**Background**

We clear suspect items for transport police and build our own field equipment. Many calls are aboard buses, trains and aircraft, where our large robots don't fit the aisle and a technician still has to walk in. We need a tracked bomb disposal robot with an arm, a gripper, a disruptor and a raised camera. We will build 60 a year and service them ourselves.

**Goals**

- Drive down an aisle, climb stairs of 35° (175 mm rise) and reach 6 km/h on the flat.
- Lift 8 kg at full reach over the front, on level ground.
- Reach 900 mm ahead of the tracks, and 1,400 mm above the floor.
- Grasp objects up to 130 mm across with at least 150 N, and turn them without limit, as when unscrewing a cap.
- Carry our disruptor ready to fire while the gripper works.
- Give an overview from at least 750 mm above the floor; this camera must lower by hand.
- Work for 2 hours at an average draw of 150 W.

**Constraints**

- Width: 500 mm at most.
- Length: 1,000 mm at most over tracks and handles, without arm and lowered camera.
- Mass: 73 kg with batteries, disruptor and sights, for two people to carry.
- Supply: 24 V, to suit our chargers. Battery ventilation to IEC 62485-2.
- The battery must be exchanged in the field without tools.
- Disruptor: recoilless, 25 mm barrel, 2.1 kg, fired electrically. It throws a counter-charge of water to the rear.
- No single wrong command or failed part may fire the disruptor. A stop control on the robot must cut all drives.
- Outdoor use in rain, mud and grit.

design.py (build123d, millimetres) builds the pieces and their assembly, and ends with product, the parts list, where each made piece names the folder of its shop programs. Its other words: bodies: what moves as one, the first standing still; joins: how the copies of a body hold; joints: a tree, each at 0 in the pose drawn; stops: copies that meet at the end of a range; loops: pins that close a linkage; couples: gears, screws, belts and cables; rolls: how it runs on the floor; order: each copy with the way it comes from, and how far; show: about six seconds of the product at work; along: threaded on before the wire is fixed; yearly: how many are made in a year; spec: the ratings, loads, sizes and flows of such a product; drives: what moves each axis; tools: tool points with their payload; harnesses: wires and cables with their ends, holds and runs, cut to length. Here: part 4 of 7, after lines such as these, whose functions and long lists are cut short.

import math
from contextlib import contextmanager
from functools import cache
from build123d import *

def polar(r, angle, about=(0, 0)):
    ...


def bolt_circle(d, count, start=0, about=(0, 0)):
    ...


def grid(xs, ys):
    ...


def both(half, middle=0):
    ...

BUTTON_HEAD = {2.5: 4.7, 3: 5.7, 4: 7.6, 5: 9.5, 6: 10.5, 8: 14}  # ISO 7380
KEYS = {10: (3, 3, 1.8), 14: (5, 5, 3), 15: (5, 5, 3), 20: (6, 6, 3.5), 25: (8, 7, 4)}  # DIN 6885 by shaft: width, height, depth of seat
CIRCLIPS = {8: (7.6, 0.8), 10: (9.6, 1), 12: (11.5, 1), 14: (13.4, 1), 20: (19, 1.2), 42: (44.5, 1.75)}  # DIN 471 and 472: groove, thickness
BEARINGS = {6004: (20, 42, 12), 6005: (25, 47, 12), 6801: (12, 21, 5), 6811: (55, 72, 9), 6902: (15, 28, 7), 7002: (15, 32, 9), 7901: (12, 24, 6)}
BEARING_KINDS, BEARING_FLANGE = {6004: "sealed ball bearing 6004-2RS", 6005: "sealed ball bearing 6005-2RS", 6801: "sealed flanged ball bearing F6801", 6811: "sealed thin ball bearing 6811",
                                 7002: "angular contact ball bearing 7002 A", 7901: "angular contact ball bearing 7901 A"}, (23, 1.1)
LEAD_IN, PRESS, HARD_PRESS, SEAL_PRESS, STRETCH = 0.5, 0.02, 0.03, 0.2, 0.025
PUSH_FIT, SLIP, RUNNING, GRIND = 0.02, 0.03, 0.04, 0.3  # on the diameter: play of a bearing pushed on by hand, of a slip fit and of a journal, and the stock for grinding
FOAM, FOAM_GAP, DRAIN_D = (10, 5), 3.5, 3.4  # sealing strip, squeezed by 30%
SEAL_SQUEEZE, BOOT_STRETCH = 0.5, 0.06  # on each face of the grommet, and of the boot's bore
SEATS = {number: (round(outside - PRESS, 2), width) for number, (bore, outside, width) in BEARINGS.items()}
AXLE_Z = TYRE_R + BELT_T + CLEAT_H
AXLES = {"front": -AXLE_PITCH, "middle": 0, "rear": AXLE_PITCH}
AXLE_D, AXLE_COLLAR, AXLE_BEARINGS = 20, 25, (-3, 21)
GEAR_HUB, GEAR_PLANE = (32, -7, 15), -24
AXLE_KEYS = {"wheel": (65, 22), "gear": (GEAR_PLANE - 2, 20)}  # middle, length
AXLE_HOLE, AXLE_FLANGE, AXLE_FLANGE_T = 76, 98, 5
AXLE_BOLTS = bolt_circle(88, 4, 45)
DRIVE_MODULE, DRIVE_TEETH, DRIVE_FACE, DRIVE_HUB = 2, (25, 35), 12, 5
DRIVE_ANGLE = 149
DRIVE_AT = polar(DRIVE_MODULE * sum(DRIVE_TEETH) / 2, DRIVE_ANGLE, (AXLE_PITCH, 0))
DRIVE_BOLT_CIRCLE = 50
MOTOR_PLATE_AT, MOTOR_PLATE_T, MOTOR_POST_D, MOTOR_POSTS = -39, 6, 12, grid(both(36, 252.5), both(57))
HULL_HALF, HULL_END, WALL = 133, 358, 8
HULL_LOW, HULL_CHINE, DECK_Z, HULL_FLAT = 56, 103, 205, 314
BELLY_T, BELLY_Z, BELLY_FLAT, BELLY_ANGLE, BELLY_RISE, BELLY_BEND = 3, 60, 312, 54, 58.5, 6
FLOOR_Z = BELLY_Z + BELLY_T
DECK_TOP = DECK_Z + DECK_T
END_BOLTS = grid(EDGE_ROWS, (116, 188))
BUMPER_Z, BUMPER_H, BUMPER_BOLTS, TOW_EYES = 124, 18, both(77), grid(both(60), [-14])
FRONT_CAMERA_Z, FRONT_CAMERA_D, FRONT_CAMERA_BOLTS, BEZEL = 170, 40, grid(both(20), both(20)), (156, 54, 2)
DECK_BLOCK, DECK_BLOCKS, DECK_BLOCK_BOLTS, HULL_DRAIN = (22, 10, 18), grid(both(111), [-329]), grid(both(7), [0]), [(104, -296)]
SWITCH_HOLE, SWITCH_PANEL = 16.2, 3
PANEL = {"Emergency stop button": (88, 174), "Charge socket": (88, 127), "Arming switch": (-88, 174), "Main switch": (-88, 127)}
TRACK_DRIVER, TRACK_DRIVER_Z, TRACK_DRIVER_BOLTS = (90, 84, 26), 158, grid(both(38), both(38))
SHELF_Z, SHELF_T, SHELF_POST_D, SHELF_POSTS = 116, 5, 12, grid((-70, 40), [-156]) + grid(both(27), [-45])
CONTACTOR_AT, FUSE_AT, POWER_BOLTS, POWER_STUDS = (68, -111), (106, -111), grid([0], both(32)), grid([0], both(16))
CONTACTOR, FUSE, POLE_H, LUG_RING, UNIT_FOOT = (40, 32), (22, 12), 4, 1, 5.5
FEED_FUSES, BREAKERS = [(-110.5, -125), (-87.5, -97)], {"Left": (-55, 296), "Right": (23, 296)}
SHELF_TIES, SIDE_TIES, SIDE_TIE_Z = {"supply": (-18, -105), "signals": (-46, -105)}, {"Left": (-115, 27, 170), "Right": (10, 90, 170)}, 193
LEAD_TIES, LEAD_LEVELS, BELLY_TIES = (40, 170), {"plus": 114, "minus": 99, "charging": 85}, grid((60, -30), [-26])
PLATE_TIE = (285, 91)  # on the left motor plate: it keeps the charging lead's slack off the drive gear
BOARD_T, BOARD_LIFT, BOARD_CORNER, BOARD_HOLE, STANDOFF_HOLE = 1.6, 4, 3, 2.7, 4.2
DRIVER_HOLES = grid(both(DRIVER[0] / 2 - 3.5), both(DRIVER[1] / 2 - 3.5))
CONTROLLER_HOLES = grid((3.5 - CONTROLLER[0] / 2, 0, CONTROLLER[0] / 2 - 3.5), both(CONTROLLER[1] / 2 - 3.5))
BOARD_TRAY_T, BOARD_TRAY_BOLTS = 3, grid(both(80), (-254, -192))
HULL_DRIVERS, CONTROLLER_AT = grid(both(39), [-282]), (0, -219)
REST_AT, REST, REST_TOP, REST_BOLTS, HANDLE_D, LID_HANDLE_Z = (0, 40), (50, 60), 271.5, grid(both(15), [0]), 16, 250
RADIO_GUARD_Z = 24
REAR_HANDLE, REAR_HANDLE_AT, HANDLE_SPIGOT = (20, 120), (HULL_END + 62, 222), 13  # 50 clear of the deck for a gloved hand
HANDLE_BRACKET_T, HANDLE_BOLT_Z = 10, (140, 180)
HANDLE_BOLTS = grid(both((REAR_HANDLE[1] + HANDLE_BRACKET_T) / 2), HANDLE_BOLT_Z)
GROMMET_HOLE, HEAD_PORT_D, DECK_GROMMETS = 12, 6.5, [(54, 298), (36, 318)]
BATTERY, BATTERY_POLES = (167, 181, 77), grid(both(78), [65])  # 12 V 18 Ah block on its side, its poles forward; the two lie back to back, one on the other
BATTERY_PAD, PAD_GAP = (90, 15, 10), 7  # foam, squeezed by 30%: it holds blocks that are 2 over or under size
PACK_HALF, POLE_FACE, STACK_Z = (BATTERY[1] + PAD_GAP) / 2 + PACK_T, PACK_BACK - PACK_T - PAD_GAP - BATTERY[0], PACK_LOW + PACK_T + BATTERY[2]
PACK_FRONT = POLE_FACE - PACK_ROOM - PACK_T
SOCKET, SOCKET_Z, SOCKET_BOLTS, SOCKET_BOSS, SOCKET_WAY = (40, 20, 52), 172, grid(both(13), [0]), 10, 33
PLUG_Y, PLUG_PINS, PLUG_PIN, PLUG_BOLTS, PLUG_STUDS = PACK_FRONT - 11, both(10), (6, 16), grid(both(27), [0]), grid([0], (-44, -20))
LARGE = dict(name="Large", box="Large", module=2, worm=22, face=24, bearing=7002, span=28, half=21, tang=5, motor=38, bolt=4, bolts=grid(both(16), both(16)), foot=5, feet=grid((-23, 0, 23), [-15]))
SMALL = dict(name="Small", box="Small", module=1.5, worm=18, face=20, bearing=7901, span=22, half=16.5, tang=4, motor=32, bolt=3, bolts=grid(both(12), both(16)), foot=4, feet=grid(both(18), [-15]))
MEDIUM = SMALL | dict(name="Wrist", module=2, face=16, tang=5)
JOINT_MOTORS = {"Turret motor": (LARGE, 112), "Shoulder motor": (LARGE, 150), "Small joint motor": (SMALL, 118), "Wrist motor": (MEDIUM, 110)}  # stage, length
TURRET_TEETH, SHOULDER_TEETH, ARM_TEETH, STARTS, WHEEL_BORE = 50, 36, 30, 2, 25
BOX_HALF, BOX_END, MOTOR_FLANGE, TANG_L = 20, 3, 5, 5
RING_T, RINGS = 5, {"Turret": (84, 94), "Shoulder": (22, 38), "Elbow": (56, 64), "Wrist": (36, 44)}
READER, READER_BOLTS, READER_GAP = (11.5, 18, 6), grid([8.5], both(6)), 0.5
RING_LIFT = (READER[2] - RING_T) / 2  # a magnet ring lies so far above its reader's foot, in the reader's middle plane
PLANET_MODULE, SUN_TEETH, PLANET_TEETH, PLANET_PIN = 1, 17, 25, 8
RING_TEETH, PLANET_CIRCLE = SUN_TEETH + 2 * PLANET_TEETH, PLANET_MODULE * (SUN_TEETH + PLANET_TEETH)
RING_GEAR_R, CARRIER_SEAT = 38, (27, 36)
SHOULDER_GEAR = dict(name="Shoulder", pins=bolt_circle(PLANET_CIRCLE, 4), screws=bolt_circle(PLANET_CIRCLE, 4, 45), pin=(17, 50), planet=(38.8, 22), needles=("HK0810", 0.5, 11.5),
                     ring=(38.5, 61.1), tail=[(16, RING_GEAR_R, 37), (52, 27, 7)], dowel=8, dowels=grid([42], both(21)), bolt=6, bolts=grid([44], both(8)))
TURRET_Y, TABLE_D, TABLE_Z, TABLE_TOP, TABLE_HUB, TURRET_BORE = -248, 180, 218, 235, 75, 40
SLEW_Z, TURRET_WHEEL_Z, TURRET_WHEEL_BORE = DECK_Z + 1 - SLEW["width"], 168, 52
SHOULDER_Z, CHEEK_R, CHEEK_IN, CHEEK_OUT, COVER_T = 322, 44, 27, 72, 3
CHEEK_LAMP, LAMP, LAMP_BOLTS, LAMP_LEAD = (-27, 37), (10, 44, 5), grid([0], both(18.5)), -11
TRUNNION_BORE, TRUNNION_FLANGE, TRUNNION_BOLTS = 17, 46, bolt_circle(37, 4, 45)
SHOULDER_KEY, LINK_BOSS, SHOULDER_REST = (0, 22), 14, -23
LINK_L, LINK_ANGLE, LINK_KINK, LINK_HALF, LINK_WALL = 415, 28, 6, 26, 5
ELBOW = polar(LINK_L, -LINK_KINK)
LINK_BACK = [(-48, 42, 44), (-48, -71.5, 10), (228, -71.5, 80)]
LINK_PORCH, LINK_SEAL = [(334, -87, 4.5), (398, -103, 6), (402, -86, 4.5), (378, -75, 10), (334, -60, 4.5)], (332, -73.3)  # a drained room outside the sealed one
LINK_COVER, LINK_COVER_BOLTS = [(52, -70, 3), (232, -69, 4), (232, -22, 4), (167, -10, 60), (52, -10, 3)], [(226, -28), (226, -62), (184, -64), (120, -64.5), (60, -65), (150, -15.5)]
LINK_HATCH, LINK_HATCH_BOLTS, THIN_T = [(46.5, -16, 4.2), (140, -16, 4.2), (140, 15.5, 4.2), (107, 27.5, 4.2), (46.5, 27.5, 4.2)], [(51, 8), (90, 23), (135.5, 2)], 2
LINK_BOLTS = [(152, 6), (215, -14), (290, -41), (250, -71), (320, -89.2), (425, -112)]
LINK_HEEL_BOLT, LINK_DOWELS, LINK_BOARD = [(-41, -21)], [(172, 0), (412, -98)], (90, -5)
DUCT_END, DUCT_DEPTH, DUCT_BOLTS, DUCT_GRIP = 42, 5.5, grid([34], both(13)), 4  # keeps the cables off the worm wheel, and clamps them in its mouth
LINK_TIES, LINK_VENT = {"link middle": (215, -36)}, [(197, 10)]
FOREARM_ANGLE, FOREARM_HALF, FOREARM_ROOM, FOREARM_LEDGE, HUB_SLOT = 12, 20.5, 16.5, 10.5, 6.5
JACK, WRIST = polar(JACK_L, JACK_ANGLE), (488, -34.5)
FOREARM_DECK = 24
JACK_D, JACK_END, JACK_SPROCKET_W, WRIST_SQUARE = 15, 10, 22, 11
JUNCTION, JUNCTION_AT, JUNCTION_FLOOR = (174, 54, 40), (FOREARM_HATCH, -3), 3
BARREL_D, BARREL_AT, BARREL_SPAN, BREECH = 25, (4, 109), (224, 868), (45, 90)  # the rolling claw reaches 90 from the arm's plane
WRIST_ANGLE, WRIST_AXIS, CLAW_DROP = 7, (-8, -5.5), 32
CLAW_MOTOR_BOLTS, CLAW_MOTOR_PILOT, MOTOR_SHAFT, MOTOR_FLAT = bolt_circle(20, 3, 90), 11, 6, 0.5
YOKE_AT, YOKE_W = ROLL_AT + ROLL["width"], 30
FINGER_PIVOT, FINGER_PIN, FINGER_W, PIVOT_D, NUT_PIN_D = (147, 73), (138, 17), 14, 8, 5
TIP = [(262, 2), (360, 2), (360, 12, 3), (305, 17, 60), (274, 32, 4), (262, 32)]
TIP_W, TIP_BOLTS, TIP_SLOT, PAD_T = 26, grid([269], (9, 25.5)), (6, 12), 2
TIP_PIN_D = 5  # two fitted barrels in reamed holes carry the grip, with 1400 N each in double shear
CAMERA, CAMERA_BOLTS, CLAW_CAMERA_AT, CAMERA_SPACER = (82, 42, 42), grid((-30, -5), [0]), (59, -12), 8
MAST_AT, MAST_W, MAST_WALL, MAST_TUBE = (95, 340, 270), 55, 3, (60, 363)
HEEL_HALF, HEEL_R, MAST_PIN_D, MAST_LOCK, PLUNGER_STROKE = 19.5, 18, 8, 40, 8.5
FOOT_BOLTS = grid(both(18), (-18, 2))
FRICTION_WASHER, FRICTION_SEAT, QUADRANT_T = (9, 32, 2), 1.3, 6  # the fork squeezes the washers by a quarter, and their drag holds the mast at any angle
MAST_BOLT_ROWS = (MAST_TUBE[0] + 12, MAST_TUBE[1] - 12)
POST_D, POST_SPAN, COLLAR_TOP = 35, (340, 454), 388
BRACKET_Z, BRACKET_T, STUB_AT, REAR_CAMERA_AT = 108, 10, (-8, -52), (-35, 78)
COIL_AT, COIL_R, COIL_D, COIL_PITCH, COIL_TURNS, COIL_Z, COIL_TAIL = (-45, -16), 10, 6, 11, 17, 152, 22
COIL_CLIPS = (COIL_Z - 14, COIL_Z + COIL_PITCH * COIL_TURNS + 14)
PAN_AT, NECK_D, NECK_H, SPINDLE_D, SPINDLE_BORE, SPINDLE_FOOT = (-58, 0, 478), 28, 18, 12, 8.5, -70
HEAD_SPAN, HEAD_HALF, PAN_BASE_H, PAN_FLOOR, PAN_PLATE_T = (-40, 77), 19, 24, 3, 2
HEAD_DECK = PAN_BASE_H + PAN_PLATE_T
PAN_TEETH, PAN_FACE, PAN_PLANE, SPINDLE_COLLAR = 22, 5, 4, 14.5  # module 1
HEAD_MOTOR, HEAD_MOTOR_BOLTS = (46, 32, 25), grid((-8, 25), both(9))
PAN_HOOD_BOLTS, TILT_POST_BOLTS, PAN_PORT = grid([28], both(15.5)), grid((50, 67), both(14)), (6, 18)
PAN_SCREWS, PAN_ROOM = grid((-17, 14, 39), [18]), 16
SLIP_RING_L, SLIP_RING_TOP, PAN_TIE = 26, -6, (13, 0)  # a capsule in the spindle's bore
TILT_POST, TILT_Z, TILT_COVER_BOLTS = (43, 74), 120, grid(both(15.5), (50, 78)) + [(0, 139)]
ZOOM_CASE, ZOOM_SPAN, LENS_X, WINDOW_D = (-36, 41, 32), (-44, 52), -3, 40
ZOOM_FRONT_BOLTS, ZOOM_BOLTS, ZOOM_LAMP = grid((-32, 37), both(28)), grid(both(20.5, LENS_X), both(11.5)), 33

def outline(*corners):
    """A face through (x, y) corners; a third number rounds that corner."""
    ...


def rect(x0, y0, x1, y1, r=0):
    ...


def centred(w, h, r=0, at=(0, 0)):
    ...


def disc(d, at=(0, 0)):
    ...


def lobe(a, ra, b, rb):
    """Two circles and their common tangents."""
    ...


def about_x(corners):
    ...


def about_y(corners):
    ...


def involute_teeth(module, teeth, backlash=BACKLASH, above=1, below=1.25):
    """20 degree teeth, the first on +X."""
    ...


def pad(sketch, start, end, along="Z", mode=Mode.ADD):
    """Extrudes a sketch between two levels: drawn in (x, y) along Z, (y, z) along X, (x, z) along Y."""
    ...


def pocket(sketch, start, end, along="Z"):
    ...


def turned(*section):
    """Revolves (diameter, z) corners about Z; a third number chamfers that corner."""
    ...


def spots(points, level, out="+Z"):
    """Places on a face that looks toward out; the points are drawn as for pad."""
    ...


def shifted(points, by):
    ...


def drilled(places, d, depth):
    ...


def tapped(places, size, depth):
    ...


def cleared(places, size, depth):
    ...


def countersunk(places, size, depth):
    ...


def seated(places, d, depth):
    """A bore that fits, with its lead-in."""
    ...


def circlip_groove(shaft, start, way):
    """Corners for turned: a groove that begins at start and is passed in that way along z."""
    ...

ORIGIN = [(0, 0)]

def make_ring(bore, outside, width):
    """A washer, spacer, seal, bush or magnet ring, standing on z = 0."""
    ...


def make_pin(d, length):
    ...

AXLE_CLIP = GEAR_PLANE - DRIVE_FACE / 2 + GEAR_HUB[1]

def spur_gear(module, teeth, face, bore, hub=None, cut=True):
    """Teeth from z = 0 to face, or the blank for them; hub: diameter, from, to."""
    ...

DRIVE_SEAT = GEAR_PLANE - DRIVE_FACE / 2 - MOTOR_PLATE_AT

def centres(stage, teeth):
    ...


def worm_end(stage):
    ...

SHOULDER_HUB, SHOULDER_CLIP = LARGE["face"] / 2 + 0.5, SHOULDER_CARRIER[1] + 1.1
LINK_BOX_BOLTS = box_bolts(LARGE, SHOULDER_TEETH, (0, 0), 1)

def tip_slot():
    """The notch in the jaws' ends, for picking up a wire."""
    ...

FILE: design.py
@cache
def make_tip_barrel():
    """Its head bears on z = 0."""
    with BuildPart() as barrel:
        turned((0, 0.5 - TIP_W), (TIP_PIN_D - PRESS, 0.5 - TIP_W, 0.3), (TIP_PIN_D - PRESS, 0), (9, 0), (9, 2, 1), (0, 2))
        pocket(outline(*bolt_circle(3.5, 6)), 0, 2)
        tapped(spots(ORIGIN, 0.5 - TIP_W, "-Z"), 3, 10)
    return barrel.part


@cache
def make_finger_pivot():
    with BuildPart() as pivot:
        add(make_pin(PIVOT_D, YOKE_W))
        tapped(PIVOT_ENDS, 4, 9)
    return pivot.part


PIVOT_ENDS = spots(ORIGIN, YOKE_W) + spots(ORIGIN, 0, "-Z")


@cache
def make_jaw_pad():
    with BuildPart() as rubber:
        pad(rect(TIP[0][0] + 10, -TIP_W / 2, TIP[1][0], TIP_W / 2, 1) - tip_slot(), 0, PAD_T)
    return rubber.part


@cache
def make_camera():
    """A fixed camera with a row of lamps; it looks along +X and bears on z = 0."""
    long, wide, high = CAMERA
    with BuildPart() as camera:
        pad(rect(-wide / 2, 0, wide / 2, high, 3), *both(long / 2), "X")
        pocket(rect(3 - wide / 2, 3, wide / 2 - 3, high - 3, 2), long / 2 - 5, long / 2, "X")
        pad(disc(20, (-3, high / 2)) - disc(12, (-3, high / 2)), long / 2 - 5, long / 2 - 1, "X")
        for z in range(9, 34, 6):
            pad(disc(4.5, (13, z)), long / 2 - 5, long / 2 - 2, "X")
        for at in grid((-14, 7), both(14, high / 2)):
            pad(disc(4, at) - outline(*bolt_circle(1.8, 6, about=at)), long / 2 - 5, long / 2 - 3.5, "X")
        pocket(rect(-wide, -1, wide, high + 1) - rect(0.5 - wide / 2, 0.5, wide / 2 - 0.5, high - 0.5, 2.5), 5 - long / 2, 5.6 - long / 2, "X")  # the seam of its back cover
        tapped(spots(CAMERA_BOLTS, 0, "-Z"), 4, 11)
    return camera.part


@cache
def make_camera_visor():
    with BuildPart() as visor:
        pad(rect(-20, 0, CAMERA[0] / 2 + 8, CAMERA[2], 3), 0, 1.5)
    return visor.part


@cache
def make_camera_spacer():
    with BuildPart() as spacer:
        pad(rect(-40, -18, 6, 18, 4), 0, CAMERA_SPACER)
        cleared(spots(CAMERA_BOLTS, CAMERA_SPACER), 4, CAMERA_SPACER)
    return spacer.part


# ======== Mast and head
MAST_HALF, MAST_PLUG = MAST_W / 2, MAST_W - 2 * MAST_WALL - 0.4
HEAD_BRACKET_TOP = PAN_AT[2] - NECK_H - CIRCLIPS[SPINDLE_D][1]
SPINDLE_SCREWS = spots(grid([PAN_AT[0]], (426, 451)), -14, "-Y")
POST_SCREWS = spots([(0, COLLAR_TOP - 6.5)], -24, "-Y") + spots([(0, COLLAR_TOP - 6.5)], 24, "+X")
COIL_CLIP_BOLTS = spots([(COIL_AT[1] + 12, z) for z in COIL_CLIPS], -MAST_HALF, "-X")
HEEL_FACES = spots(ORIGIN, HEEL_HALF, "+X") + spots(ORIGIN, -HEEL_HALF, "-X")
POST_PLUGS = spots([(0, 408)], -POST_D / 2, "-Y") + spots([(0, 408)], POST_D / 2, "+X")
PAN_END_SCREW, ZOOM_SIDE_SCREWS = spots([(0, PAN_SCREWS[0][1])], HEAD_SPAN[1], "+X"), spots(grid([-12], both(25)), ZOOM_CASE[1], "+X")


def mast_bolts(z, half=MAST_HALF):
    return spots(grid(both(14), [z]), -half, "-Y") + spots(grid(both(14), [z]), half, "+X")


@cache
def make_mast_foot():
    """A fork, open to the rear: its front wall stops the mast upright and its floor stops it lowered."""
    deck = DECK_TOP - MAST_AT[2]
    with BuildPart() as foot:
        pad(outline((-MAST_HALF, deck), (MAST_HALF, deck), (MAST_HALF, 53, 22), (-MAST_HALF, 53, 3)), *both(MAST_HALF), "X")
        pocket(rect(-HEEL_HALF - 0.2, -HEEL_R, HEEL_HALF + 0.2, 70) + [disc(13, (x, -HEEL_R)) for x in both(HEEL_HALF - 6.3)], -HEEL_R, MAST_HALF, "Y")
        pocket(lobe((6.3 - HEEL_HALF, -HEEL_R), 6.5, (6.3 - HEEL_HALF, 70), 6.5), -MAST_HALF, 0, "Y")  # for the heel's quadrant
        drilled(spots(ORIGIN, MAST_HALF, "+X"), MAST_PIN_D - HARD_PRESS, MAST_W)
        tapped(spots([(0, MAST_LOCK)], -MAST_HALF, "-X"), 12, MAST_HALF)
        pocket(lobe((8, 13), 6.5, (8, 26), 6.5), HEEL_HALF, MAST_HALF, "X")
        drilled(spots([(0, deck + RADIO_GUARD_Z)], -MAST_HALF, "-X"), HANDLE_D + 0.2, 8.5)
        tapped(spots(FOOT_BOLTS, deck, "-Z"), 5, 13)
    return foot.part


@cache
def make_mast_pin():
    # The plunger's own spring keeps it in the heel; the spring isn't drawn
    with BuildPart() as pin:
        d, collar = MAST_PIN_D - 0.05, 20 - PLUNGER_STROKE
        turned((0, -16), (d, -16, LEAD_IN), (d, collar - 2), (10.8, collar - 2), (10.8, collar), (d, collar), (d, 22), (10, 22), (10, 44), (34, 44, 2), (34, 58, 2), (0, 58))
    return pin.part


@cache
def make_mast_pin_body():
    with BuildPart() as body:
        turned((MAST_PIN_D, -7.5), (12, -7.5), (12, 0), (15, 0), (15, 22, 1), (MAST_PIN_D, 22), (MAST_PIN_D, 20), (11, 20), (11, 4), (MAST_PIN_D, 4))
    return body.part


@cache
def make_mast_heel():
    """The plunger rides on its quadrant, and locks it upright or folded."""
    shoulder, inner = MAST_TUBE[0], QUADRANT_T - HEEL_HALF
    with BuildPart() as heel:
        pad(outline(*about_y([(HEEL_R, -HEEL_R, HEEL_R), (HEEL_R, shoulder)])), *both(HEEL_HALF), "X")
        pad(centred(MAST_W, MAST_W, 3), shoulder - 4, shoulder)
        pad(centred(MAST_PLUG, MAST_PLUG, 4), shoulder, shoulder + 22)
        pad(outline((-4, -17.5), (-MAST_LOCK - 8, -7, 5), (-MAST_LOCK - 8, 28, 40), (-MAST_HALF, shoulder - 5, 10.5), (-MAST_HALF, shoulder), (0, shoulder)), -HEEL_HALF, inner, "X")
        pad(rect(inner, shoulder - 10.2, inner + 6.2, shoulder - 4) - disc(12.4, (inner + 6.2, shoulder - 10.2)), -MAST_HALF, -HEEL_R, "Y")
        drilled(spots([(0, 0), (0, MAST_LOCK), (-MAST_LOCK, 0)], HEEL_HALF, "+X"), MAST_PIN_D + 0.1, 2 * HEEL_HALF)
        drilled(HEEL_FACES, FRICTION_WASHER[1] + 0.6, FRICTION_SEAT)
        tapped(mast_bolts(MAST_BOLT_ROWS[0], MAST_PLUG / 2), 4, 7.2)
    return heel.part


@cache
def make_mast_tube():
    with BuildPart() as tube:
        pad(centred(MAST_W, MAST_W, MAST_WALL) - centred(MAST_W - 2 * MAST_WALL, MAST_W - 2 * MAST_WALL), *MAST_TUBE)
        for z in MAST_BOLT_ROWS:
            cleared(mast_bolts(z), 4, MAST_WALL)
        tapped(COIL_CLIP_BOLTS, 3, MAST_WALL)
    return tube.part


@cache
def make_mast_cap():
    shoulder = MAST_TUBE[1]
    with BuildPart() as cap:
        pad(centred(MAST_PLUG, MAST_PLUG, 4), POST_SPAN[0] - 3, shoulder)
        pad(centred(MAST_W, MAST_W, 3), shoulder, shoulder + 12)
        pad(centred(48, 48, 20), shoulder, COLLAR_TOP)
        seated(spots(ORIGIN, COLLAR_TOP), POST_D, COLLAR_TOP - POST_SPAN[0])
        tapped(mast_bolts(MAST_BOLT_ROWS[1], MAST_PLUG / 2), 4, 7.2)
        tapped(POST_SCREWS, 4, 9)
        drilled(COIL_CLIP_BOLTS[1:], 5.5, MAST_WALL + 2)
    return cap.part


@cache
def make_mast_post():
    low, top = POST_SPAN
    with BuildPart() as post:
        turned((0, top - 40), (22, top - 40), (22, low), (POST_D - 0.06, low, 1), (POST_D - 0.06, top, 1), (0, top))
        tapped(spots(ORIGIN, top), 8, 19)
        tapped(POST_PLUGS, 5, 9)
    return post.part


@cache
def make_head_bracket():
    x = PAN_AT[0]
    with BuildPart() as bracket:
        pad(outline(*about_x([(x - 13, 14, 3), (-34, 14, 10), (-20, 25, 10), (25, 25, 18)])), POST_SPAN[1] - 14, HEAD_BRACKET_TOP)
        pad(rect(x - 13, -14, x + 13, 14, 3), 419, POST_SPAN[1] - 14)
        seated(spots(ORIGIN, POST_SPAN[1] - 14, "-Z"), POST_D, 14)
        cleared(spots(ORIGIN, HEAD_BRACKET_TOP), 8, 10)
        seated(spots([(x, 0)], HEAD_BRACKET_TOP), SPINDLE_D, 50)
        tapped(SPINDLE_SCREWS, 4, 10)
        pocket(rect(20, -30, 30, 30), POST_SPAN[1] - 10, POST_SPAN[1] - 6)
        tapped(spots([(0, POST_SPAN[1] - 7)], -25, "-Y"), 6, 10)
    return bracket.part


@cache
def make_mast_bracket():
    """Slides on the mast; carries the stub aerial and the rear camera."""
    with BuildPart() as bracket:
        pad(outline((-28, -72, 16), (12, -72, 16), (14, -38, 6), (38, -38, 5), (38, 39, 5), (-22, 39, 5), (-22, 84, 6), (-48, 84, 6), (-48, 10, 5), (-31, 6), (-MAST_HALF - 0.2, 6),
                    (-MAST_HALF - 0.2, MAST_HALF + 0.4), (MAST_HALF + 0.2, MAST_HALF + 0.4), (MAST_HALF + 0.2, -MAST_HALF), (-28, -MAST_HALF)), 0, BRACKET_T)
        tapped(spots([STUB_AT], BRACKET_T), 8, BRACKET_T)
        cleared(spots([(REAR_CAMERA_AT[0], REAR_CAMERA_AT[1] + x) for x, y in CAMERA_BOLTS], BRACKET_T), 4, BRACKET_T)
        tapped(spots([(20, BRACKET_T / 2)], 39, "+Y"), 6, 12)
    return bracket.part


@cache
def make_coiled_lead():
    # Its cores and its coax join the harnesses Mast and Head pin for pin; it is drawn as one solid
    high = COIL_PITCH * COIL_TURNS
    path = Edge.make_helix(COIL_PITCH, high, COIL_R)
    with BuildPart() as lead:
        add(Solid.sweep(Plane(path @ 0, z_dir=path % 0) * disc(COIL_D), Wire([path]), is_frenet=True))
        pad(disc(COIL_D + 2, (COIL_R, 0)), -COIL_TAIL, 4.5)
        pad(disc(COIL_D + 2, (COIL_R, 0)), high - 4.5, high + COIL_TAIL)
    return lead.part


@cache
def make_lead_clip():
    """A P-clip: its screw is on the origin, the lead runs along Y."""
    eye = (-12, -COIL_AT[0] - COIL_R - MAST_HALF)
    with BuildPart() as clip:
        pad(rect(-12, 0, 6, 5) + disc(COIL_D + 6, eye) - disc(COIL_D + 2, eye), -5, 5, "Y")
        cleared(spots(ORIGIN, 5), 3, 5)
    return clip.part


@cache
def make_pan_spindle(cut=True):
    """Slides through its bearings and stands still in the head bracket; the pinion walks round its toothed head, and the wires rise through it."""
    top, journal, foot = PAN_PLANE + PAN_FACE, SPINDLE_D - PUSH_FIT, SPINDLE_FOOT
    with BuildPart() as spindle:
        turned((0, foot), (SPINDLE_D - 0.04, foot, LEAD_IN), *circlip_groove(SPINDLE_D - 0.04, -NECK_H, -1)[::-1], (journal, 1 - NECK_H), (journal, PAN_FLOOR), (SPINDLE_COLLAR, PAN_FLOOR), (SPINDLE_COLLAR, top), (0, top))
        pad(involute_teeth(1, PAN_TEETH) if cut else disc(PAN_TEETH + 2), PAN_PLANE, top)
        seated(spots(ORIGIN, top) + spots(ORIGIN, foot, "-Z"), SPINDLE_BORE, top - foot)
    return spindle.part


def make_pan_spacer():
    """Between the inner rings of the pan bearings"""
    return make_ring(SPINDLE_D + 0.2, SPINDLE_COLLAR, PAN_FLOOR + NECK_H - 2 * BEARINGS[6801][2])


@cache
def make_slip_ring():
    """Its top is z = 0."""
    with BuildPart() as capsule:
        turned((0, -SLIP_RING_L), (SPINDLE_BORE - 0.05, -SLIP_RING_L, LEAD_IN), (SPINDLE_BORE - 0.05, 0), (6.05, 0), (6.05, -5.95), (7.05, -5.95), (7.05, -8), (0, -8))
    return capsule.part


@cache
def make_slip_ring_rotor():
    with BuildPart() as rotor:
        turned((0, -8), (7, -8), (7, -6), (6, -6), (6, 3), (0, 3))
    return rotor.part


@cache
def make_cable_boot():
    """Pushed on the spindle's foot, which is z = 0."""
    with BuildPart() as boot:
        turned((SPINDLE_D * (1 - BOOT_STRETCH), 10.5), (20, 10.5, 1), (20, -1), (16, -2), (15, -7, 1), (SPINDLE_BORE, -7), (SPINDLE_BORE, 0), (SPINDLE_D * (1 - BOOT_STRETCH), 0))
    return boot.part


@cache
def make_pan_pinion(cut=True):
    with BuildPart() as pinion:
        spur_gear(1, PAN_TEETH, PAN_FACE, MOTOR_SHAFT + 0.02, (15, 0, 13), cut)
        tapped(spots([(0, 9)], 7.5, "+X"), 4, 7.5)
    return pinion.part


def head_outline():
    return rect(HEAD_SPAN[0], -HEAD_HALF, HEAD_SPAN[1], HEAD_HALF, 2)


@cache
def make_pan_base():
    with BuildPart() as base:
        pad(head_outline(), 0, PAN_BASE_H)
        pad(disc(NECK_D), -NECK_H, 0)
        pocket(outline(*about_x([(HEAD_SPAN[0] + 3, PAN_ROOM, 5), (16, PAN_ROOM, 5), (24, 9, 5), (HEAD_SPAN[1] - 6, 9, 5)])), PAN_FLOOR, PAN_BASE_H)
        for x, z in PAN_SCREWS[1:]:
            pocket(rect(x - 7.3, -PAN_ROOM, x + 7.3, 0, 3.1), z - 5, PAN_BASE_H)
        countersunk(spots(PAN_SCREWS, -HEAD_HALF, "-Y"), 4, HEAD_HALF - PAN_ROOM)
        for mouth in spots(ORIGIN, -NECK_H, "-Z") + spots(ORIGIN, PAN_FLOOR):
            drilled([mouth], BEARING_FLANGE[0] + 0.5, BEARING_FLANGE[1])
            seated([mouth * Pos(0, 0, -BEARING_FLANGE[1])], SEATS[6801][0], NECK_H)
        cleared(spots(PAN_HOOD_BOLTS + TILT_POST_BOLTS, 0, "-Z"), 3, PAN_BASE_H)
        drilled(spots([PAN_PORT], HEAD_SPAN[0], "-X"), HEAD_PORT_D, 3)
        tapped(PAN_END_SCREW, 4, 6)
    return base.part


@cache
def make_pan_plate():
    with BuildPart() as plate:
        pad(head_outline() - disc(11, (-PAN_TEETH, 0)) - centred(14, 12, 3, (28, 0)) - centred(18, 16, 4, (60, 0)), 0, PAN_PLATE_T)
        for x, z in PAN_SCREWS:
            pad(rect(x - 4, 0.05 - PAN_ROOM, x + 4, 5 - PAN_ROOM, 1), z - 4 - PAN_BASE_H, 0)
        tapped(spots(shifted(PAN_SCREWS, (0, -PAN_BASE_H)), -PAN_ROOM, "-Y"), 4, 5)
        cleared(spots(PAN_HOOD_BOLTS + TILT_POST_BOLTS + shifted(HEAD_MOTOR_BOLTS, (-PAN_TEETH, 0)), PAN_PLATE_T), 3, PAN_PLATE_T)
    return plate.part


@cache
def make_pan_hood():
    with BuildPart() as hood:
        pad(outline(*about_y([(HEAD_HALF, 0), (HEAD_HALF, 29, 7)])), HEAD_SPAN[0], TILT_POST[0] - 0.5, "X")
        pocket(outline(*about_x([(HEAD_SPAN[0] + 2, 16.5, 4.2), (13, 16.5, 4.2), (19, 12.7, 4.2), (TILT_POST[0] - 3, 12.7, 4.2)])), 0, HEAD_MOTOR[2] + 0.5)
        tapped(spots(PAN_HOOD_BOLTS, 0, "-Z"), 3, 11)
    return hood.part


@cache
def make_head_motor():
    """Worm gear motor; its face is z = 0 and its can points along +X."""
    long, wide, high = HEAD_MOTOR
    with BuildPart() as motor:
        pad(rect(-14.5, -wide / 2, long - 14.5, wide / 2, 4), -high, 0)
        pad(disc(24.4, (0, -high / 2)), long - 14.5, 57, "X")
        drilled(spots(ORIGIN, 0), MOTOR_SHAFT + 0.1, 8)
        tapped(spots(HEAD_MOTOR_BOLTS, 0), 3, 7)
    return motor.part


@cache
def make_tilt_post():
    inner, outer = TILT_POST
    with BuildPart() as post:
        pad(tilt_post_outline(), inner, outer, "X")
        pocket(outline(*about_y([(9, HEAD_DECK + 3, 4.2), (9, 46, 4.2), (12.7, 58, 4.2), (12.7, 80, 4.2), (16.5, 86, 4.2), (16.5, TILT_Z + 15.5, 4.2)])), inner + 4, outer, "X")
        drilled(spots([(0, TILT_Z)], inner, "-X"), 9, 4)
        cleared(spots([(y, TILT_Z - x) for x, y in HEAD_MOTOR_BOLTS], inner, "-X"), 3, 4)
        drilled(spots([(60, 0)], HEAD_DECK, "-Z"), 9, 8)
        tapped(spots(TILT_POST_BOLTS, HEAD_DECK, "-Z"), 3, 11)
        tapped(spots(TILT_COVER_BOLTS, outer, "+X"), 2.5, 7)
    return post.part


def tilt_post_outline(lift=0):
    return outline(*about_y([(HEAD_HALF, HEAD_DECK + lift), (HEAD_HALF, TILT_Z + 23, 14)]))


@cache
def make_tilt_cover():
    with BuildPart() as cover:
        pad(tilt_post_outline(0.5), 0, COVER_T)
        cleared(spots(TILT_COVER_BOLTS, COVER_T), 2.5, COVER_T)
    return cover.part


@cache
def make_tilt_washer():
    """Fills the gap between post and camera, so that a knock doesn't bend the motor's shaft; two screw heads keep it from turning"""
    with BuildPart() as washer:
        pad(disc(36) - disc(9) - [disc(BUTTON_HEAD[3] + 0.8, at) for at in HEAD_MOTOR_BOLTS[:2]], 0, TILT_POST[0] - ZOOM_CASE[1])
    return washer.part


def zoom_outline():
    return rect(ZOOM_CASE[0], -ZOOM_CASE[2], ZOOM_CASE[1], ZOOM_CASE[2], 3)


@cache
def make_camera_case():
    """Origin on the tilt axis; the thick left wall takes the motor's shaft."""
    (right, left, half), (front, back) = ZOOM_CASE, ZOOM_SPAN
    with BuildPart() as case:
        pad(zoom_outline(), front, back, "Y")
        pocket(rect(right + 3, 3 - half, left - 14, half - 3, 10.5), front, back - 3, "Y")
        pocket(lobe((20, LAMP_LEAD), 4.5, (ZOOM_LAMP, LAMP_LEAD), 4.5), front, front + 14, "Y")
        tapped(spots(ZOOM_FRONT_BOLTS, front, "-Y"), 3, 7)
        tapped(ZOOM_SIDE_SCREWS, 3, 8.5)
        drilled(ZOOM_SIDE_SCREWS, BUTTON_HEAD[3] + 0.8, 2)
        drilled(spots(ORIGIN, left, "+X"), MOTOR_SHAFT + 0.02, 14)
        drilled(spots(ORIGIN, right, "-X"), HEAD_PORT_D, 3)
        tapped(spots([(left - 7, 0)], half), 4, half)
        drilled(spots([(left - 7, 0)], half), 5.5, half - 10)
    return case.part


@cache
def make_camera_front():
    """With the lens hood; z = 0 lies on the case."""
    lens = (LENS_X, 0)
    with BuildPart() as front:
        pad(zoom_outline(), 0, 4)
        pad(disc(59, lens) - disc(54, lens), 4, 12)
        pocket(disc(WINDOW_D - 6, lens), 0, 4)
        pocket(disc(WINDOW_D + 0.6, lens), 2, 4)
        cleared(spots(ZOOM_FRONT_BOLTS + ZOOM_BOLTS, 4), 3, 4)
        tapped(spots(shifted(LAMP_BOLTS, (ZOOM_LAMP, 0)), 4), 3, 4)
        drilled(spots([(ZOOM_LAMP, LAMP_LEAD)], 4), 4.5, 4)
    return front.part


@cache
def make_camera_window():
    with BuildPart() as window:
        pad(disc(WINDOW_D), 0, 2)
    return window.part


@cache
def make_zoom_camera():
    with BuildPart() as block:
        pad(centred(48, 44, 6, (LENS_X, 0)), -8, 0)
        pad(centred(34, 42, 4, (LENS_X, 0)), -72, 0)
        drilled(spots([(LENS_X, 0)], 0), 28, 3)
        tapped(spots(ZOOM_BOLTS, 0), 3, 6)
    return block.part


# ======== Putting it together: where each copy lies, what moves with it, and the order
PLACES, BODIES, JOINS, JOINTS, COUPLES, DRIVES, STEPS, SCREWS, GROMMETS, TIES = {}, {"frame": []}, [], [], [], [], [[]], {}, {}, {}
X, Y, Z = Vector(1, 0, 0), Vector(0, 1, 0), Vector(0, 0, 1)


def frame(origin, x, z):
    return Plane(origin, x, z).location


def point(place, *local):
    return [round(v, 3) for v in (place * Pos(*local)).position]


def heading(place, local=Z):
    return [round(v, 6) for v in (place * Pos(local)).position - place.position]


def copy(piece, body, place):
    PLACES.setdefault(piece, []).append(place)
    BODIES.setdefault(body, []).append(last(piece))
    return last(piece)


def last(piece):
    return f"{piece}-{len(PLACES[piece])}"


def step(copies, way, travel):
    STEPS[-1].append({"put": copies, "from": way, "travel": travel} if STEPS[-1] else {"put": copies})


def fit(piece, body, place, way=Z, travel=40, **joins):
    """Adds a copy that comes from way, in its own coordinates; joins are given as kind=copy."""
    name = copy(piece, body, place)
    step([name], heading(place, way), travel)
    JOINS.extend([name, other, kind] for kind, other in joins.items())
    return name


def screws(kind, size, length, body, place, where, sunk=0, on_plastic=False):
    piece = f"{kind} screw M{size}x{length}, " + ("nylon patch" if on_plastic or (kind == "Button" and size < 4) else "thread lock")
    SCREWS[piece] = (kind, size, length)
    step([copy(piece, body, place * spot) for spot in where], heading(place * where[0]), length + sunk + 1)


def two_part(fixed, moving, place, way=Z, travel=40, turn=0):
    """A bearing or motor: fixed and moving are (piece, body)."""
    names = [copy(*fixed, place), copy(*moving, place * Rot(0, 0, turn))]
    step(names, heading(place, way), travel)
    return names


def bearing(number, housing, shaft, place, way=Z, travel=40, slides=None):
    """Housing and shaft are (copy, body); both rings are pressed, but for the one that slides."""
    rings = two_part((f"Bearing {number} outer ring", housing[1]), (f"Bearing {number} inner ring", shaft[1]), place, way, travel)
    JOINS.extend([ring, seat[0], "press"] for ring, seat, which in zip(rings, (housing, shaft), ("outer", "inner")) if which != slides)


def needle_bearing(name, body, housing, place, way=Z):
    # The needles turn with their cup here
    JOINS.append([two_part((f"Needle bearing {name} cup", body), (f"Needle bearing {name} needles", body), place, way)[0], housing, "press"])


def coming(piece):
    return f"{piece}-{len(PLACES.get(piece, [])) + 1}"


def key(shaft, d, middle, length, body, place, form="A"):
    """Driven into its P9 seat."""
    fit(f"Key {form} {KEYS[d][0]}x{length}".replace(" A ", " "), body, place * Pos(0, 0, middle), X, 10, press=shaft)


def chain(piece, body, place):
    # A chain runs round its sprockets; here it stays with the body that carries their shafts
    STEPS[-1].append({"put": [copy(piece, body, place)], "in_place": "threaded"})
    return last(piece)


@contextmanager
def group(name, way, travel, first=()):
    """Built aside, then brought in from way; first are the moves next to its place."""
    STEPS.append([])
    yield
    steps, way_in = STEPS.pop(), {"path": [*first, [v * travel for v in way]]} if first else {"from": list(way), "travel": travel}
    STEPS[-1] += [{"group": name, "steps": steps}, {"put": ["@" + name], **way_in}]


def hinge(name, on, moves, place, **more):
    JOINTS.append({"name": name, "type": "hinge", "on": on, "moves": moves, "at": point(place), "axis": heading(place), **more})


def couple(follows, drive, between, **more):
    COUPLES.append({"follows": follows, "drive": drive, "between": between, **more})


def drive(joint, by, rated, peak, speed, **more):
    DRIVES.append({"joint": joint, "by": by, "rated": rated, "peak": peak, "speed": speed, **more})


def meshed(way, angle, teeth):
    """How a pinion is turned that lies in that way from a gear turned by angle."""
    return way + 180 + (180 - (angle - way) * teeth[1]) / teeth[0]


def board(piece, holes, body, on, place):
    for spot in spots(holes, 0):
        fit("Board standoff", body, place * spot, Z, 20, press=on)
    fit(piece, body, place * Pos(0, 0, BOARD_LIFT))
    screws("Button", 2.5, 6, body, place, spots(holes, BOARD_LIFT + BOARD_T))


def lamp(body, place):
    fit("Lamp bar", body, place)
    screws("Button", 3, 8, body, place, spots(LAMP_BOLTS, LAMP[2]))


def tie_mount(name, body, on, place):
    """A cable runs over it along X."""
    TIES[name] = fit("Tie mount", body, place, Z, 60, glue=on), place


def grommet(name, wall, bore, body, on, place, hole=GROMMET_HOLE):
    # Silicone fills the gaps between its wires
    piece = f"Grommet {hole}x{wall}x{bore}"
    GROMMETS[piece] = (hole, wall, bore)
    TIES[name] = fit(piece, body, place, Z, wall + 3, snap=on), place * Pos(0, 0, -wall / 2)


def cable_seal(name, body, place, along):
    """Laid into the notch of the half that lies below it."""
    TIES[name] = copy("Cable seal", body, place * along), place * along
    step([TIES[name][0]], heading(place), 30)


def stud_nuts(place, where, rings):
    for spot, count in zip(where, rings):
        fit("Nut M5", "frame", place * spot * Pos(0, 0, count * LUG_RING), Z, 10)


def reader(ring, body, place):
    place = place * Pos(RINGS[ring][1] / 2 + READER_GAP, 0)
    fit("Angle encoder reader", body, place)
    screws("Button", 2.5, 10, body, place, spots(READER_BOLTS, READER[2]))


def worm_unit(name, unit, teeth, body, place, turn):
    """Worm, bearings, box and motor, in mesh with a wheel that is turned so far."""
    stage = JOINT_MOTORS[unit][0]
    box, moves, line = f"{stage['box']} worm box", f"{name} worm", place * Pos(0, -centres(stage, teeth))
    along, spin = line * Rot(0, 90, 0), 90 - teeth / STARTS * (turn + 90)
    shaft = fit(f"{stage['name']} worm", moves, along * Rot(0, 0, spin))
    for level, way in ((stage["span"], Z), (-worm_end(stage), -Z)):
        bearing(stage["bearing"], (coming(box), body), (shaft, moves), along * Pos(0, 0, level), way, 15, "outer")
    fit(box, body, line, -X, 90)
    face = along * Pos(0, 0, worm_end(stage) + BOX_END) * Rot(180, 0, 0)
    motor = two_part((unit, body), (f"{unit} shaft", moves), face, -Z, 15, -spin)
    screws("Cap", stage["bolt"], 10, body, face, spots(stage["bolts"], -MOTOR_FLANGE, "-Z"))
    hinge(moves, body, moves, along)
    return shaft, motor


def planet_turns(gear, ring):
    """How each planet is turned in a ring gear that is turned so far, and then the sun."""
    ways = [math.degrees(math.atan2(y, x)) for x, y in gear["pins"]]
    turns = [way + (ring - way) * RING_TEETH / PLANET_TEETH for way in ways]
    return turns, meshed(ways[0] + 180, turns[0], (SUN_TEETH, PLANET_TEETH))


def planets(name, gear, place, ring, joint, ratio, sideways):
    """On needle bearings, carried by the lower link; they roll in the ring gear that is fitted after them."""
    needles, *levels = gear["needles"]
    for k, (at, turn) in enumerate(zip(gear["pins"], planet_turns(gear, ring)[0]), 1):
        body, seat = f"{name} planet {k}", place * Pos(*at, gear["planet"][0]) * Rot(0, 0, turn)
        with group(body, heading(place, Vector(at).normalized() if sideways else Z), 30):
            wheel = fit(f"{gear['name']} planet", body, seat)
            for level in levels:
                needle_bearing(needles, body, wheel, seat * Pos(0, 0, level))
        hinge(body, "lower link", body, seat)
        couple(body, joint, [wheel, coming(f"{gear['name']} ring gear")], ratio=ratio * RING_TEETH / PLANET_TEETH, planet=True)
    return wheel


SIDES = {"left": frame((HULL_HALF, 0, AXLE_Z), Y, X), "right": frame((-HULL_HALF, 0, AXLE_Z), Y, -X)}
UPRIGHT = [SIDES["left"], SIDES["right"] * Rot(0, 0, 180)]
NOSE_PLATE, TAIL_PLATE = frame((0, WALL - HULL_END, 0), X, -Y), frame((0, HULL_END, 0), X, -Y)
FLOOR, SHELF, DECK, TOP = (Pos(0, 0, z) for z in (FLOOR_Z, SHELF_Z, DECK_Z, DECK_TOP))
PLUG, PACK_SOCKET = SHELF * Pos(0, PLUG_Y, SHELF_T), Pos(0, PACK_FRONT, SOCKET_Z)
BATTERIES = [frame((-PAD_GAP / 2, POLE_FACE + BATTERY[0] / 2, STACK_Z), -Y, up) for up in (-Z, Z)]
POLES = [point(place, 0, *at)[::2] for place in BATTERIES for at in BATTERY_POLES]  # from minus to plus, in (x, height)
PACK_FUSE = frame((POLES[3][0], POLE_FACE, POLES[3][1]), -Z, -Y)
TURRET = Pos(0, TURRET_Y)
TURRET_WHEEL = TURRET * frame((0, 0, TURRET_WHEEL_Z), Y, -Z)
CHEEKS = {"Left": TURRET * frame((0, 0, SHOULDER_Z), Y, X), "Right": TURRET * frame((0, 0, SHOULDER_Z), -Y, -X)}
LINK = CHEEKS["Left"] * Rot(0, 0, LINK_ANGLE + LINK_KINK)
SHOULDER_DRIVE = LINK * Rot(180, 0, 0)
FOREARM = frame((LINK * Pos(*ELBOW)).position, -Y, -X) * Rot(0, 0, -FOREARM_ANGLE)
BOX = FOREARM * frame((JUNCTION_AT[0], FOREARM_DECK, JUNCTION_AT[1]), X, Y)
BARREL = FOREARM * Pos(0, *BARREL_AT) * Rot(0, 90, 0)
HAND = FOREARM * Pos(*WRIST) * Rot(0, 0, WRIST_ANGLE) * Pos(-Vector(WRIST_AXIS))
CLAW = HAND * Pos(0, -CLAW_DROP)
CLAW_LINE = CLAW * Rot(0, 90, 0)
MAST = Pos(*MAST_AT)
PAN = MAST * Pos(*PAN_AT)
TILT = PAN * Pos(0, 0, TILT_Z)


def build_hull():
    belly = fit("Belly", "frame", Pos(0, 0, BELLY_Z))
    for hand, x, way in (("Left", HULL_HALF - WALL, Z), ("Right", -HULL_HALF, -Z)):
        fit(f"{hand} hull side", "frame", frame((x, 0, AXLE_Z), Y, X), way, weld=belly)  # TIG fillet, outside
    screws("Button", 4, 8, "frame", FLOOR, spots(HULL_DRAIN, -BELLY_T, "-Z"))


def build_axle(side):
    body, seat, place = f"{side} rear wheel", SIDES[side] * Pos(AXLES["rear"], 0), axle_place(side, "rear")
    at, wide = lambda z: place * Pos(0, 0, z), BEARINGS[6004][2]
    with group(f"{side} axle", heading(seat), 60):
        axle = fit("Axle", body, place)
        housing = (coming("Axle housing"), "frame")
        bearing(6004, housing, (axle, body), at(AXLE_BEARINGS[1]), -Z, 90)
        fit("Bearing spacer", body, at(AXLE_BEARINGS[0] + wide), -Z, 80)
        bearing(6004, housing, (axle, body), at(AXLE_BEARINGS[0]), -Z, 70)
        fit("Axle housing", "frame", seat, Z, 95)
        fit("Circlip 42", "frame", at(AXLE_BEARINGS[0] - CIRCLIPS[42][1]), -Z, 50, snap=housing[0])
        fit("Axle seal", "frame", at(AXLE_BEARINGS[1] + wide + 1), Z, 50, press=housing[0])
        fit("Bearing spacer", body, at(GEAR_PLANE - DRIVE_FACE / 2 + GEAR_HUB[2]), -Z, 50)
        key(axle, AXLE_D, *AXLE_KEYS["gear"], body, place)
        gear = fit("Drive gear", body, at(GEAR_PLANE - DRIVE_FACE / 2), -Z, 45)
        fit("Circlip 20", body, at(AXLE_CLIP - CIRCLIPS[20][1]), -Z, 8, snap=axle)
    screws("Cap", 5, 12, "frame", seat, spots(AXLE_BOLTS, AXLE_FLANGE_T))
    return gear


def axle_place(side, which):
    return SIDES[side] * Pos(AXLES[which], 0) * Rot(0, 0, 90 if which == "middle" else 270)


def build_drive(side):
    out, moves = SIDES[side], f"{side} drive pinion"
    gear = build_axle(side)
    plate = out * Pos(0, 0, MOTOR_PLATE_AT)
    face, turn = plate * Pos(*DRIVE_AT), meshed(DRIVE_ANGLE, 270, DRIVE_TEETH)
    with group(f"{side} drive", Z, 160, first=[heading(out, Vector(polar(6, DRIVE_ANGLE))), [0, -100, 0], heading(out, -20 * Z)]):
        fit("Motor plate", "frame", plate)
        motor = two_part(("Drive motor", "frame"), ("Drive motor shaft", moves), face, -Z, turn=turn)
        screws("Countersunk", 5, 16, "frame", face, spots(bolt_circle(DRIVE_BOLT_CIRCLE, 4, 45), MOTOR_PLATE_T))
        pinion = fit("Drive pinion", moves, face * Pos(0, 0, DRIVE_SEAT) * Rot(0, 0, turn))
        fit("Circlip 14", moves, face * Pos(0, 0, DRIVE_SEAT + DRIVE_FACE), Z, 8, snap=motor[1])
        step([copy("Motor post", "frame", plate * spot) for spot in spots(MOTOR_POSTS, MOTOR_PLATE_T)], heading(plate), 20)
        screws("Countersunk", 5, 14, "frame", plate, spots(MOTOR_POSTS, 0, "-Z"))
    screws("Button", 5, 16, "frame", out, spots(MOTOR_POSTS, 0))
    hinge(moves, "frame", moves, frame(face.position, Y, X))
    couple(moves, f"{side} rear wheel", [pinion, gear], ratio=-DRIVE_TEETH[1] / DRIVE_TEETH[0])
    drive(f"{side} rear wheel", motor, 20, 60, 920, brake=True)  # 14.5 N m x 1.4


END_LIP = [(0, HULL_CHINE + FOAM[0] / 2)]


def build_front_plate():
    """Goes on after the arm's deck: with it off, a hand reaches the plugs of the three boards in the hull."""
    front, camera, bumper = NOSE_PLATE, NOSE_PLATE * Pos(0, FRONT_CAMERA_Z), Pos(0, -HULL_END, BUMPER_Z)
    with group("front plate", -Y, 40):
        fit("End seal", "frame", front * spots(END_LIP, 0, "-Z")[0], glue=fit("Front plate", "frame", front))
        fit("Front camera", "frame", camera, -Z)
        fit("Camera bezel", "frame", camera * Pos(0, 0, WALL))
        screws("Button", 3, 16, "frame", camera, spots(FRONT_CAMERA_BOLTS, WALL + BEZEL[2]))
        with group("bumper", -Y, 30):
            fit("Bumper", "frame", bumper)
            step([copy("Tow eye", "frame", bumper * spot) for spot in spots(TOW_EYES, BUMPER_H)], list(Z), 20)
        screws("Cap", 6, 25, "frame", bumper, spots(grid(BUMPER_BOLTS, [BUMPER_H / 2]), -18, "-Y"))
    screws("Button", 4, 16, "frame", front, spots(END_BOLTS, WALL))

def build_rear_plate():
    rear, half = TAIL_PLATE, REAR_HANDLE[1] / 2
    with group("rear plate", Y, 40):
        fit("End seal", "frame", rear * spots(END_LIP, WALL)[0], glue=fit("Rear plate", "frame", rear))
        for piece, at in PANEL.items():
            fit(piece, "frame", rear * spots([at], 0, "-Z")[0])
            fit("Switch nut", "frame", rear * Pos(*at, SWITCH_PANEL))
        with group("rear handle", Y, 30):
            bar = fit("Rear handle", "frame", frame((0, *REAR_HANDLE_AT), Y, X))
            for x, way in ((half, Z), (-half - HANDLE_BRACKET_T, -Z)):
                fit("Handle bracket", "frame", frame((x, 0, 0), Y, X), way, press=bar)
        screws("Cap", 6, 20, "frame", rear, spots(HANDLE_BOLTS, WALL))
        unit = rear * Pos(0, TRACK_DRIVER_Z, WALL)
        fit("Track controller", "frame", unit)
        screws("Cap", 4, 10, "frame", unit, spots(TRACK_DRIVER_BOLTS, 4))
    screws("Button", 4, 16, "frame", rear, spots(END_BOLTS, 0, "-Z"))


def build_supply():
    tray = fit("Board tray", "frame", FLOOR, Z, 150)
    screws("Cap", 3, 6, "frame", FLOOR, spots(BOARD_TRAY_BOLTS, BOARD_TRAY_T))
    board("Controller board", CONTROLLER_HOLES, "frame", tray, FLOOR * Pos(*CONTROLLER_AT, BOARD_TRAY_T))
    for at in HULL_DRIVERS:
        board("Joint driver board", DRIVER_HOLES, "frame", tray, FLOOR * Pos(*at, BOARD_TRAY_T))
    for name, z in LEAD_LEVELS.items():
        for k, spot in enumerate(spots(grid(LEAD_TIES, [z]), HULL_HALF - WALL, "-X"), 1):
            tie_mount(f"{name} {k}", "frame", "Left hull side-1", spot)
    tie_mount("motor plate", "frame", last("Motor plate"), spots([PLATE_TIE], HULL_HALF + MOTOR_PLATE_AT, "-X")[0])
    for k, spot in enumerate(spots(BELLY_TIES, FLOOR_Z), 1):
        tie_mount(f"belly {k}", "frame", "Belly-1", spot)
    step([copy("Shelf post", "frame", spot) for spot in spots(SHELF_POSTS, FLOOR_Z)], list(Z), 150)
    screws("Button", 5, 12, "frame", FLOOR, spots(SHELF_POSTS, -BELLY_T, "-Z"))
    shelf = fit("Power shelf", "frame", SHELF, Z, 100)
    for name, at in SHELF_TIES.items():
        tie_mount(name, "frame", shelf, SHELF * Pos(*at, SHELF_T) * Rot(0, 0, 90))
    screws("Cap", 5, 12, "frame", SHELF, spots(SHELF_POSTS, SHELF_T))
    fit("Pack plug", "frame", PLUG, Z, 100)
    screws("Button", 4, 10, "frame", PLUG, spots(PLUG_BOLTS, UNIT_FOOT))
    stud_nuts(PLUG, spots(PLUG_STUDS, FUSE[1] + POLE_H), (1, 3))
    for piece, at, (width, height), rings in (("Contactor", CONTACTOR_AT, CONTACTOR, (2, 2)), ("Main fuse", FUSE_AT, FUSE, (1, 1)), ("Feed fuse", FEED_FUSES[0], FUSE, (1, 2)), ("Feed fuse", FEED_FUSES[1], FUSE, (1, 1))):
        place = SHELF * Pos(*at, SHELF_T)
        fit(piece, "frame", place, Z, 100)
        screws("Button", 4, 10, "frame", place, spots(POWER_BOLTS, UNIT_FOOT))
        stud_nuts(place, spots(POWER_STUDS, height + POLE_H), rings)
    for at in BREAKERS.values():
        place = FLOOR * Pos(*at) * Rot(0, 0, 90)
        fit("Motor breaker", "frame", place, Z, 150)
        screws("Button", 4, 10, "frame", place, spots(POWER_BOLTS, UNIT_FOOT))
        stud_nuts(place, spots(POWER_STUDS, FUSE[1] + POLE_H), (1, 1))
    for hand, x, inward in (("Left", HULL_HALF - WALL, "-X"), ("Right", WALL - HULL_HALF, "+X")):
        for k, spot in enumerate(spots(grid(SIDE_TIES[hand], [SIDE_TIE_Z]), x, inward), 1):
            tie_mount(f"{hand.lower()} {k}", "frame", f"{hand} hull side-1", spot)


def build_lower_link():
    """The worm turns the sun; the planets walk round the ring gear in the right cheek, and take the link with them."""
    body, out, gear, ring = "lower link", SHOULDER_DRIVE, SHOULDER_GEAR, 90 + LINK_ANGLE + LINK_KINK
    floor, turn = LINK * Pos(0, 0, LINK_WALL - LINK_HALF), planet_turns(gear, ring)[1]
    right, axis = fit("Right link half", body, LINK), out * Rot(0, 0, turn)
    needle_bearing("HK2012", body, right, out * Pos(0, 0, LINK_BOSS), -Z)
    with group("shoulder carrier", heading(out), 30):
        carrier = fit("Shoulder carrier", body, out)
        fit("Sun bush", body, out, press=carrier)
        bearing(6811, ("Right cheek-1", "turret"), (carrier, body), out * Pos(0, 0, CARRIER_SEAT[0]), -Z)
        planet_copy = planets("shoulder", gear, out, ring, "shoulder", 1, True)
        for spot in spots(gear["pins"], gear["pin"][0]):
            fit("Shoulder planet pin", body, out * spot, Z, 60, press=carrier)
    screws("Cap", 6, 12, body, LINK, spots(gear["screws"], -LINK_BOSS - 6.5), 7)
    board("Joint driver board", DRIVER_HOLES, body, right, floor * Pos(*LINK_BOARD))
    for name, at in LINK_TIES.items():
        tie_mount(name, body, right, floor * Pos(*at) * Rot(0, 0, -16))
    cable_seal("link seal", body, LINK * Pos(*LINK_SEAL), Rot(0, 90, 0))
    with group("shoulder drive", heading(LINK), 100):
        shaft = fit("Shoulder shaft", "shoulder sun", axis)
        for side in (0, 180):
            key(shaft, WHEEL_BORE, *SHOULDER_KEY, "shoulder sun", axis * Rot(0, 0, side))
        wheel = fit("Shoulder worm wheel", "shoulder sun", axis, Z, 90)
        fit("Thrust washer", "shoulder sun", axis * Pos(0, 0, SHOULDER_HUB), Z, 65)
        with group("shoulder worm unit", heading(LINK, -Y), 30):
            worm_copy, motor = worm_unit("shoulder", "Shoulder motor", SHOULDER_TEETH, body, LINK, -turn)
    fit("Circlip 10", "shoulder sun", axis * Pos(0, 0, SHOULDER_CLIP), Z, 10, snap=shaft)
    screws("Countersunk", LARGE["foot"], 12, body, LINK, spots(LINK_BOX_BOLTS, -LINK_HALF, "-Z"))
    for spot in spots(LINK_DOWELS, -6):
        fit("Dowel 4x12", body, LINK * spot, press=right)
    with group("left link half", heading(LINK), 40):
        fit("Left link half", body, LINK)
        fit("Trunnion", body, LINK * Pos(0, 0, LINK_HALF))
        screws("Countersunk", 3, 8, body, LINK, spots(TRUNNION_BOLTS, LINK_HALF - LINK_WALL, "-Z"))
        fit("Cable duct", body, LINK * Pos(0, 0, LINK_HALF - LINK_WALL), -Z)
        screws("Countersunk", 3, 10, body, LINK, spots(DUCT_BOLTS, LINK_HALF - LINK_WALL - DUCT_DEPTH - 1, "-Z"))
        fit("Vent plug", body, LINK * spots(LINK_VENT, LINK_BACK[1][1], "-Y")[0])
    screws("Button", 4, 35, body, LINK, spots(LINK_BOLTS, LINK_HALF))
    screws("Countersunk", 3, 30, body, LINK, spots(LINK_HEEL_BOLT, LINK_HALF))
    screws("Countersunk", LARGE["foot"], 12, body, LINK, spots(LINK_BOX_BOLTS, LINK_HALF))
    fit("Link hatch", body, LINK * Pos(0, 0, LINK_HALF - THIN_T))
    screws("Countersunk", 3, 6, body, LINK, spots(LINK_HATCH_BOLTS, LINK_HALF))
    fit("Link cover", body, LINK * Pos(0, 0, LINK_HALF))
    screws("Button", 3, 6, body, LINK, spots(LINK_COVER_BOLTS, LINK_HALF + THIN_T))
    hinge("shoulder", "turret", body, LINK, range=[SHOULDER_REST, SHOULDER_REST + 180])
    hinge("shoulder sun", body, "shoulder sun", LINK)
    couple("shoulder sun", "shoulder", [shaft, planet_copy], ratio=RING_TEETH / SUN_TEETH, planet=True)
    couple("shoulder worm", "shoulder sun", [worm_copy, wheel], ratio=-SHOULDER_TEETH / STARTS)
    drive("shoulder", motor, 240, 300, 10, brake=True)  # 7 N m x 18 x 0.55 x 67 / 17 x 0.96; the bronze wheel bears 63 N m


def jack_shaft(body, axis):
    shaft = fit("Jack shaft", body, axis)
    key(shaft, JACK_D, 0, SMALL["face"], body, axis)
    return fit("Arm worm wheel", body, axis, Z, 75)


def wrist_shaft(body, axis):
    shaft = fit("Wrist shaft", body, axis)
    for side in (0, 180):
        key(shaft, WHEEL_BORE, 0, MEDIUM["face"], body, axis * Rot(0, 0, side), "B")
    wheel = fit("Wrist worm wheel", body, axis, -Z, 50)
    fit("Wrist encoder ring", body, axis * Pos(0, 0, RING_LIFT - FOREARM_ROOM), -Z, glue=fit("Ring carrier", body, axis, -Z, press=shaft))
    return wheel


def forearm_stage(name, shaft, build_shaft, unit, moves, place, turn):
    """A keyed shaft with its worm wheel, and the worm unit, lowered into the left half as one."""
    bearing(6902, ("Left forearm half-1", "forearm"), (shaft, moves), place * Pos(0, 0, -FOREARM_LEDGE - BEARINGS[6902][2]))
    with group(f"{name} drive", heading(place), 70):
        wheel = build_shaft(moves, place * Rot(0, 0, turn))
        bearing(6902, ("Right forearm half-1", "forearm"), (shaft, moves), place * Pos(0, 0, FOREARM_LEDGE), Z, 55)
        with group(f"{name} worm unit", heading(place, -Y), 30):
            worm_copy, motor = worm_unit(name, unit, ARM_TEETH, "forearm", place, turn)
    couple(f"{name} worm", moves, [worm_copy, wheel], ratio=-ARM_TEETH / STARTS)
    return motor
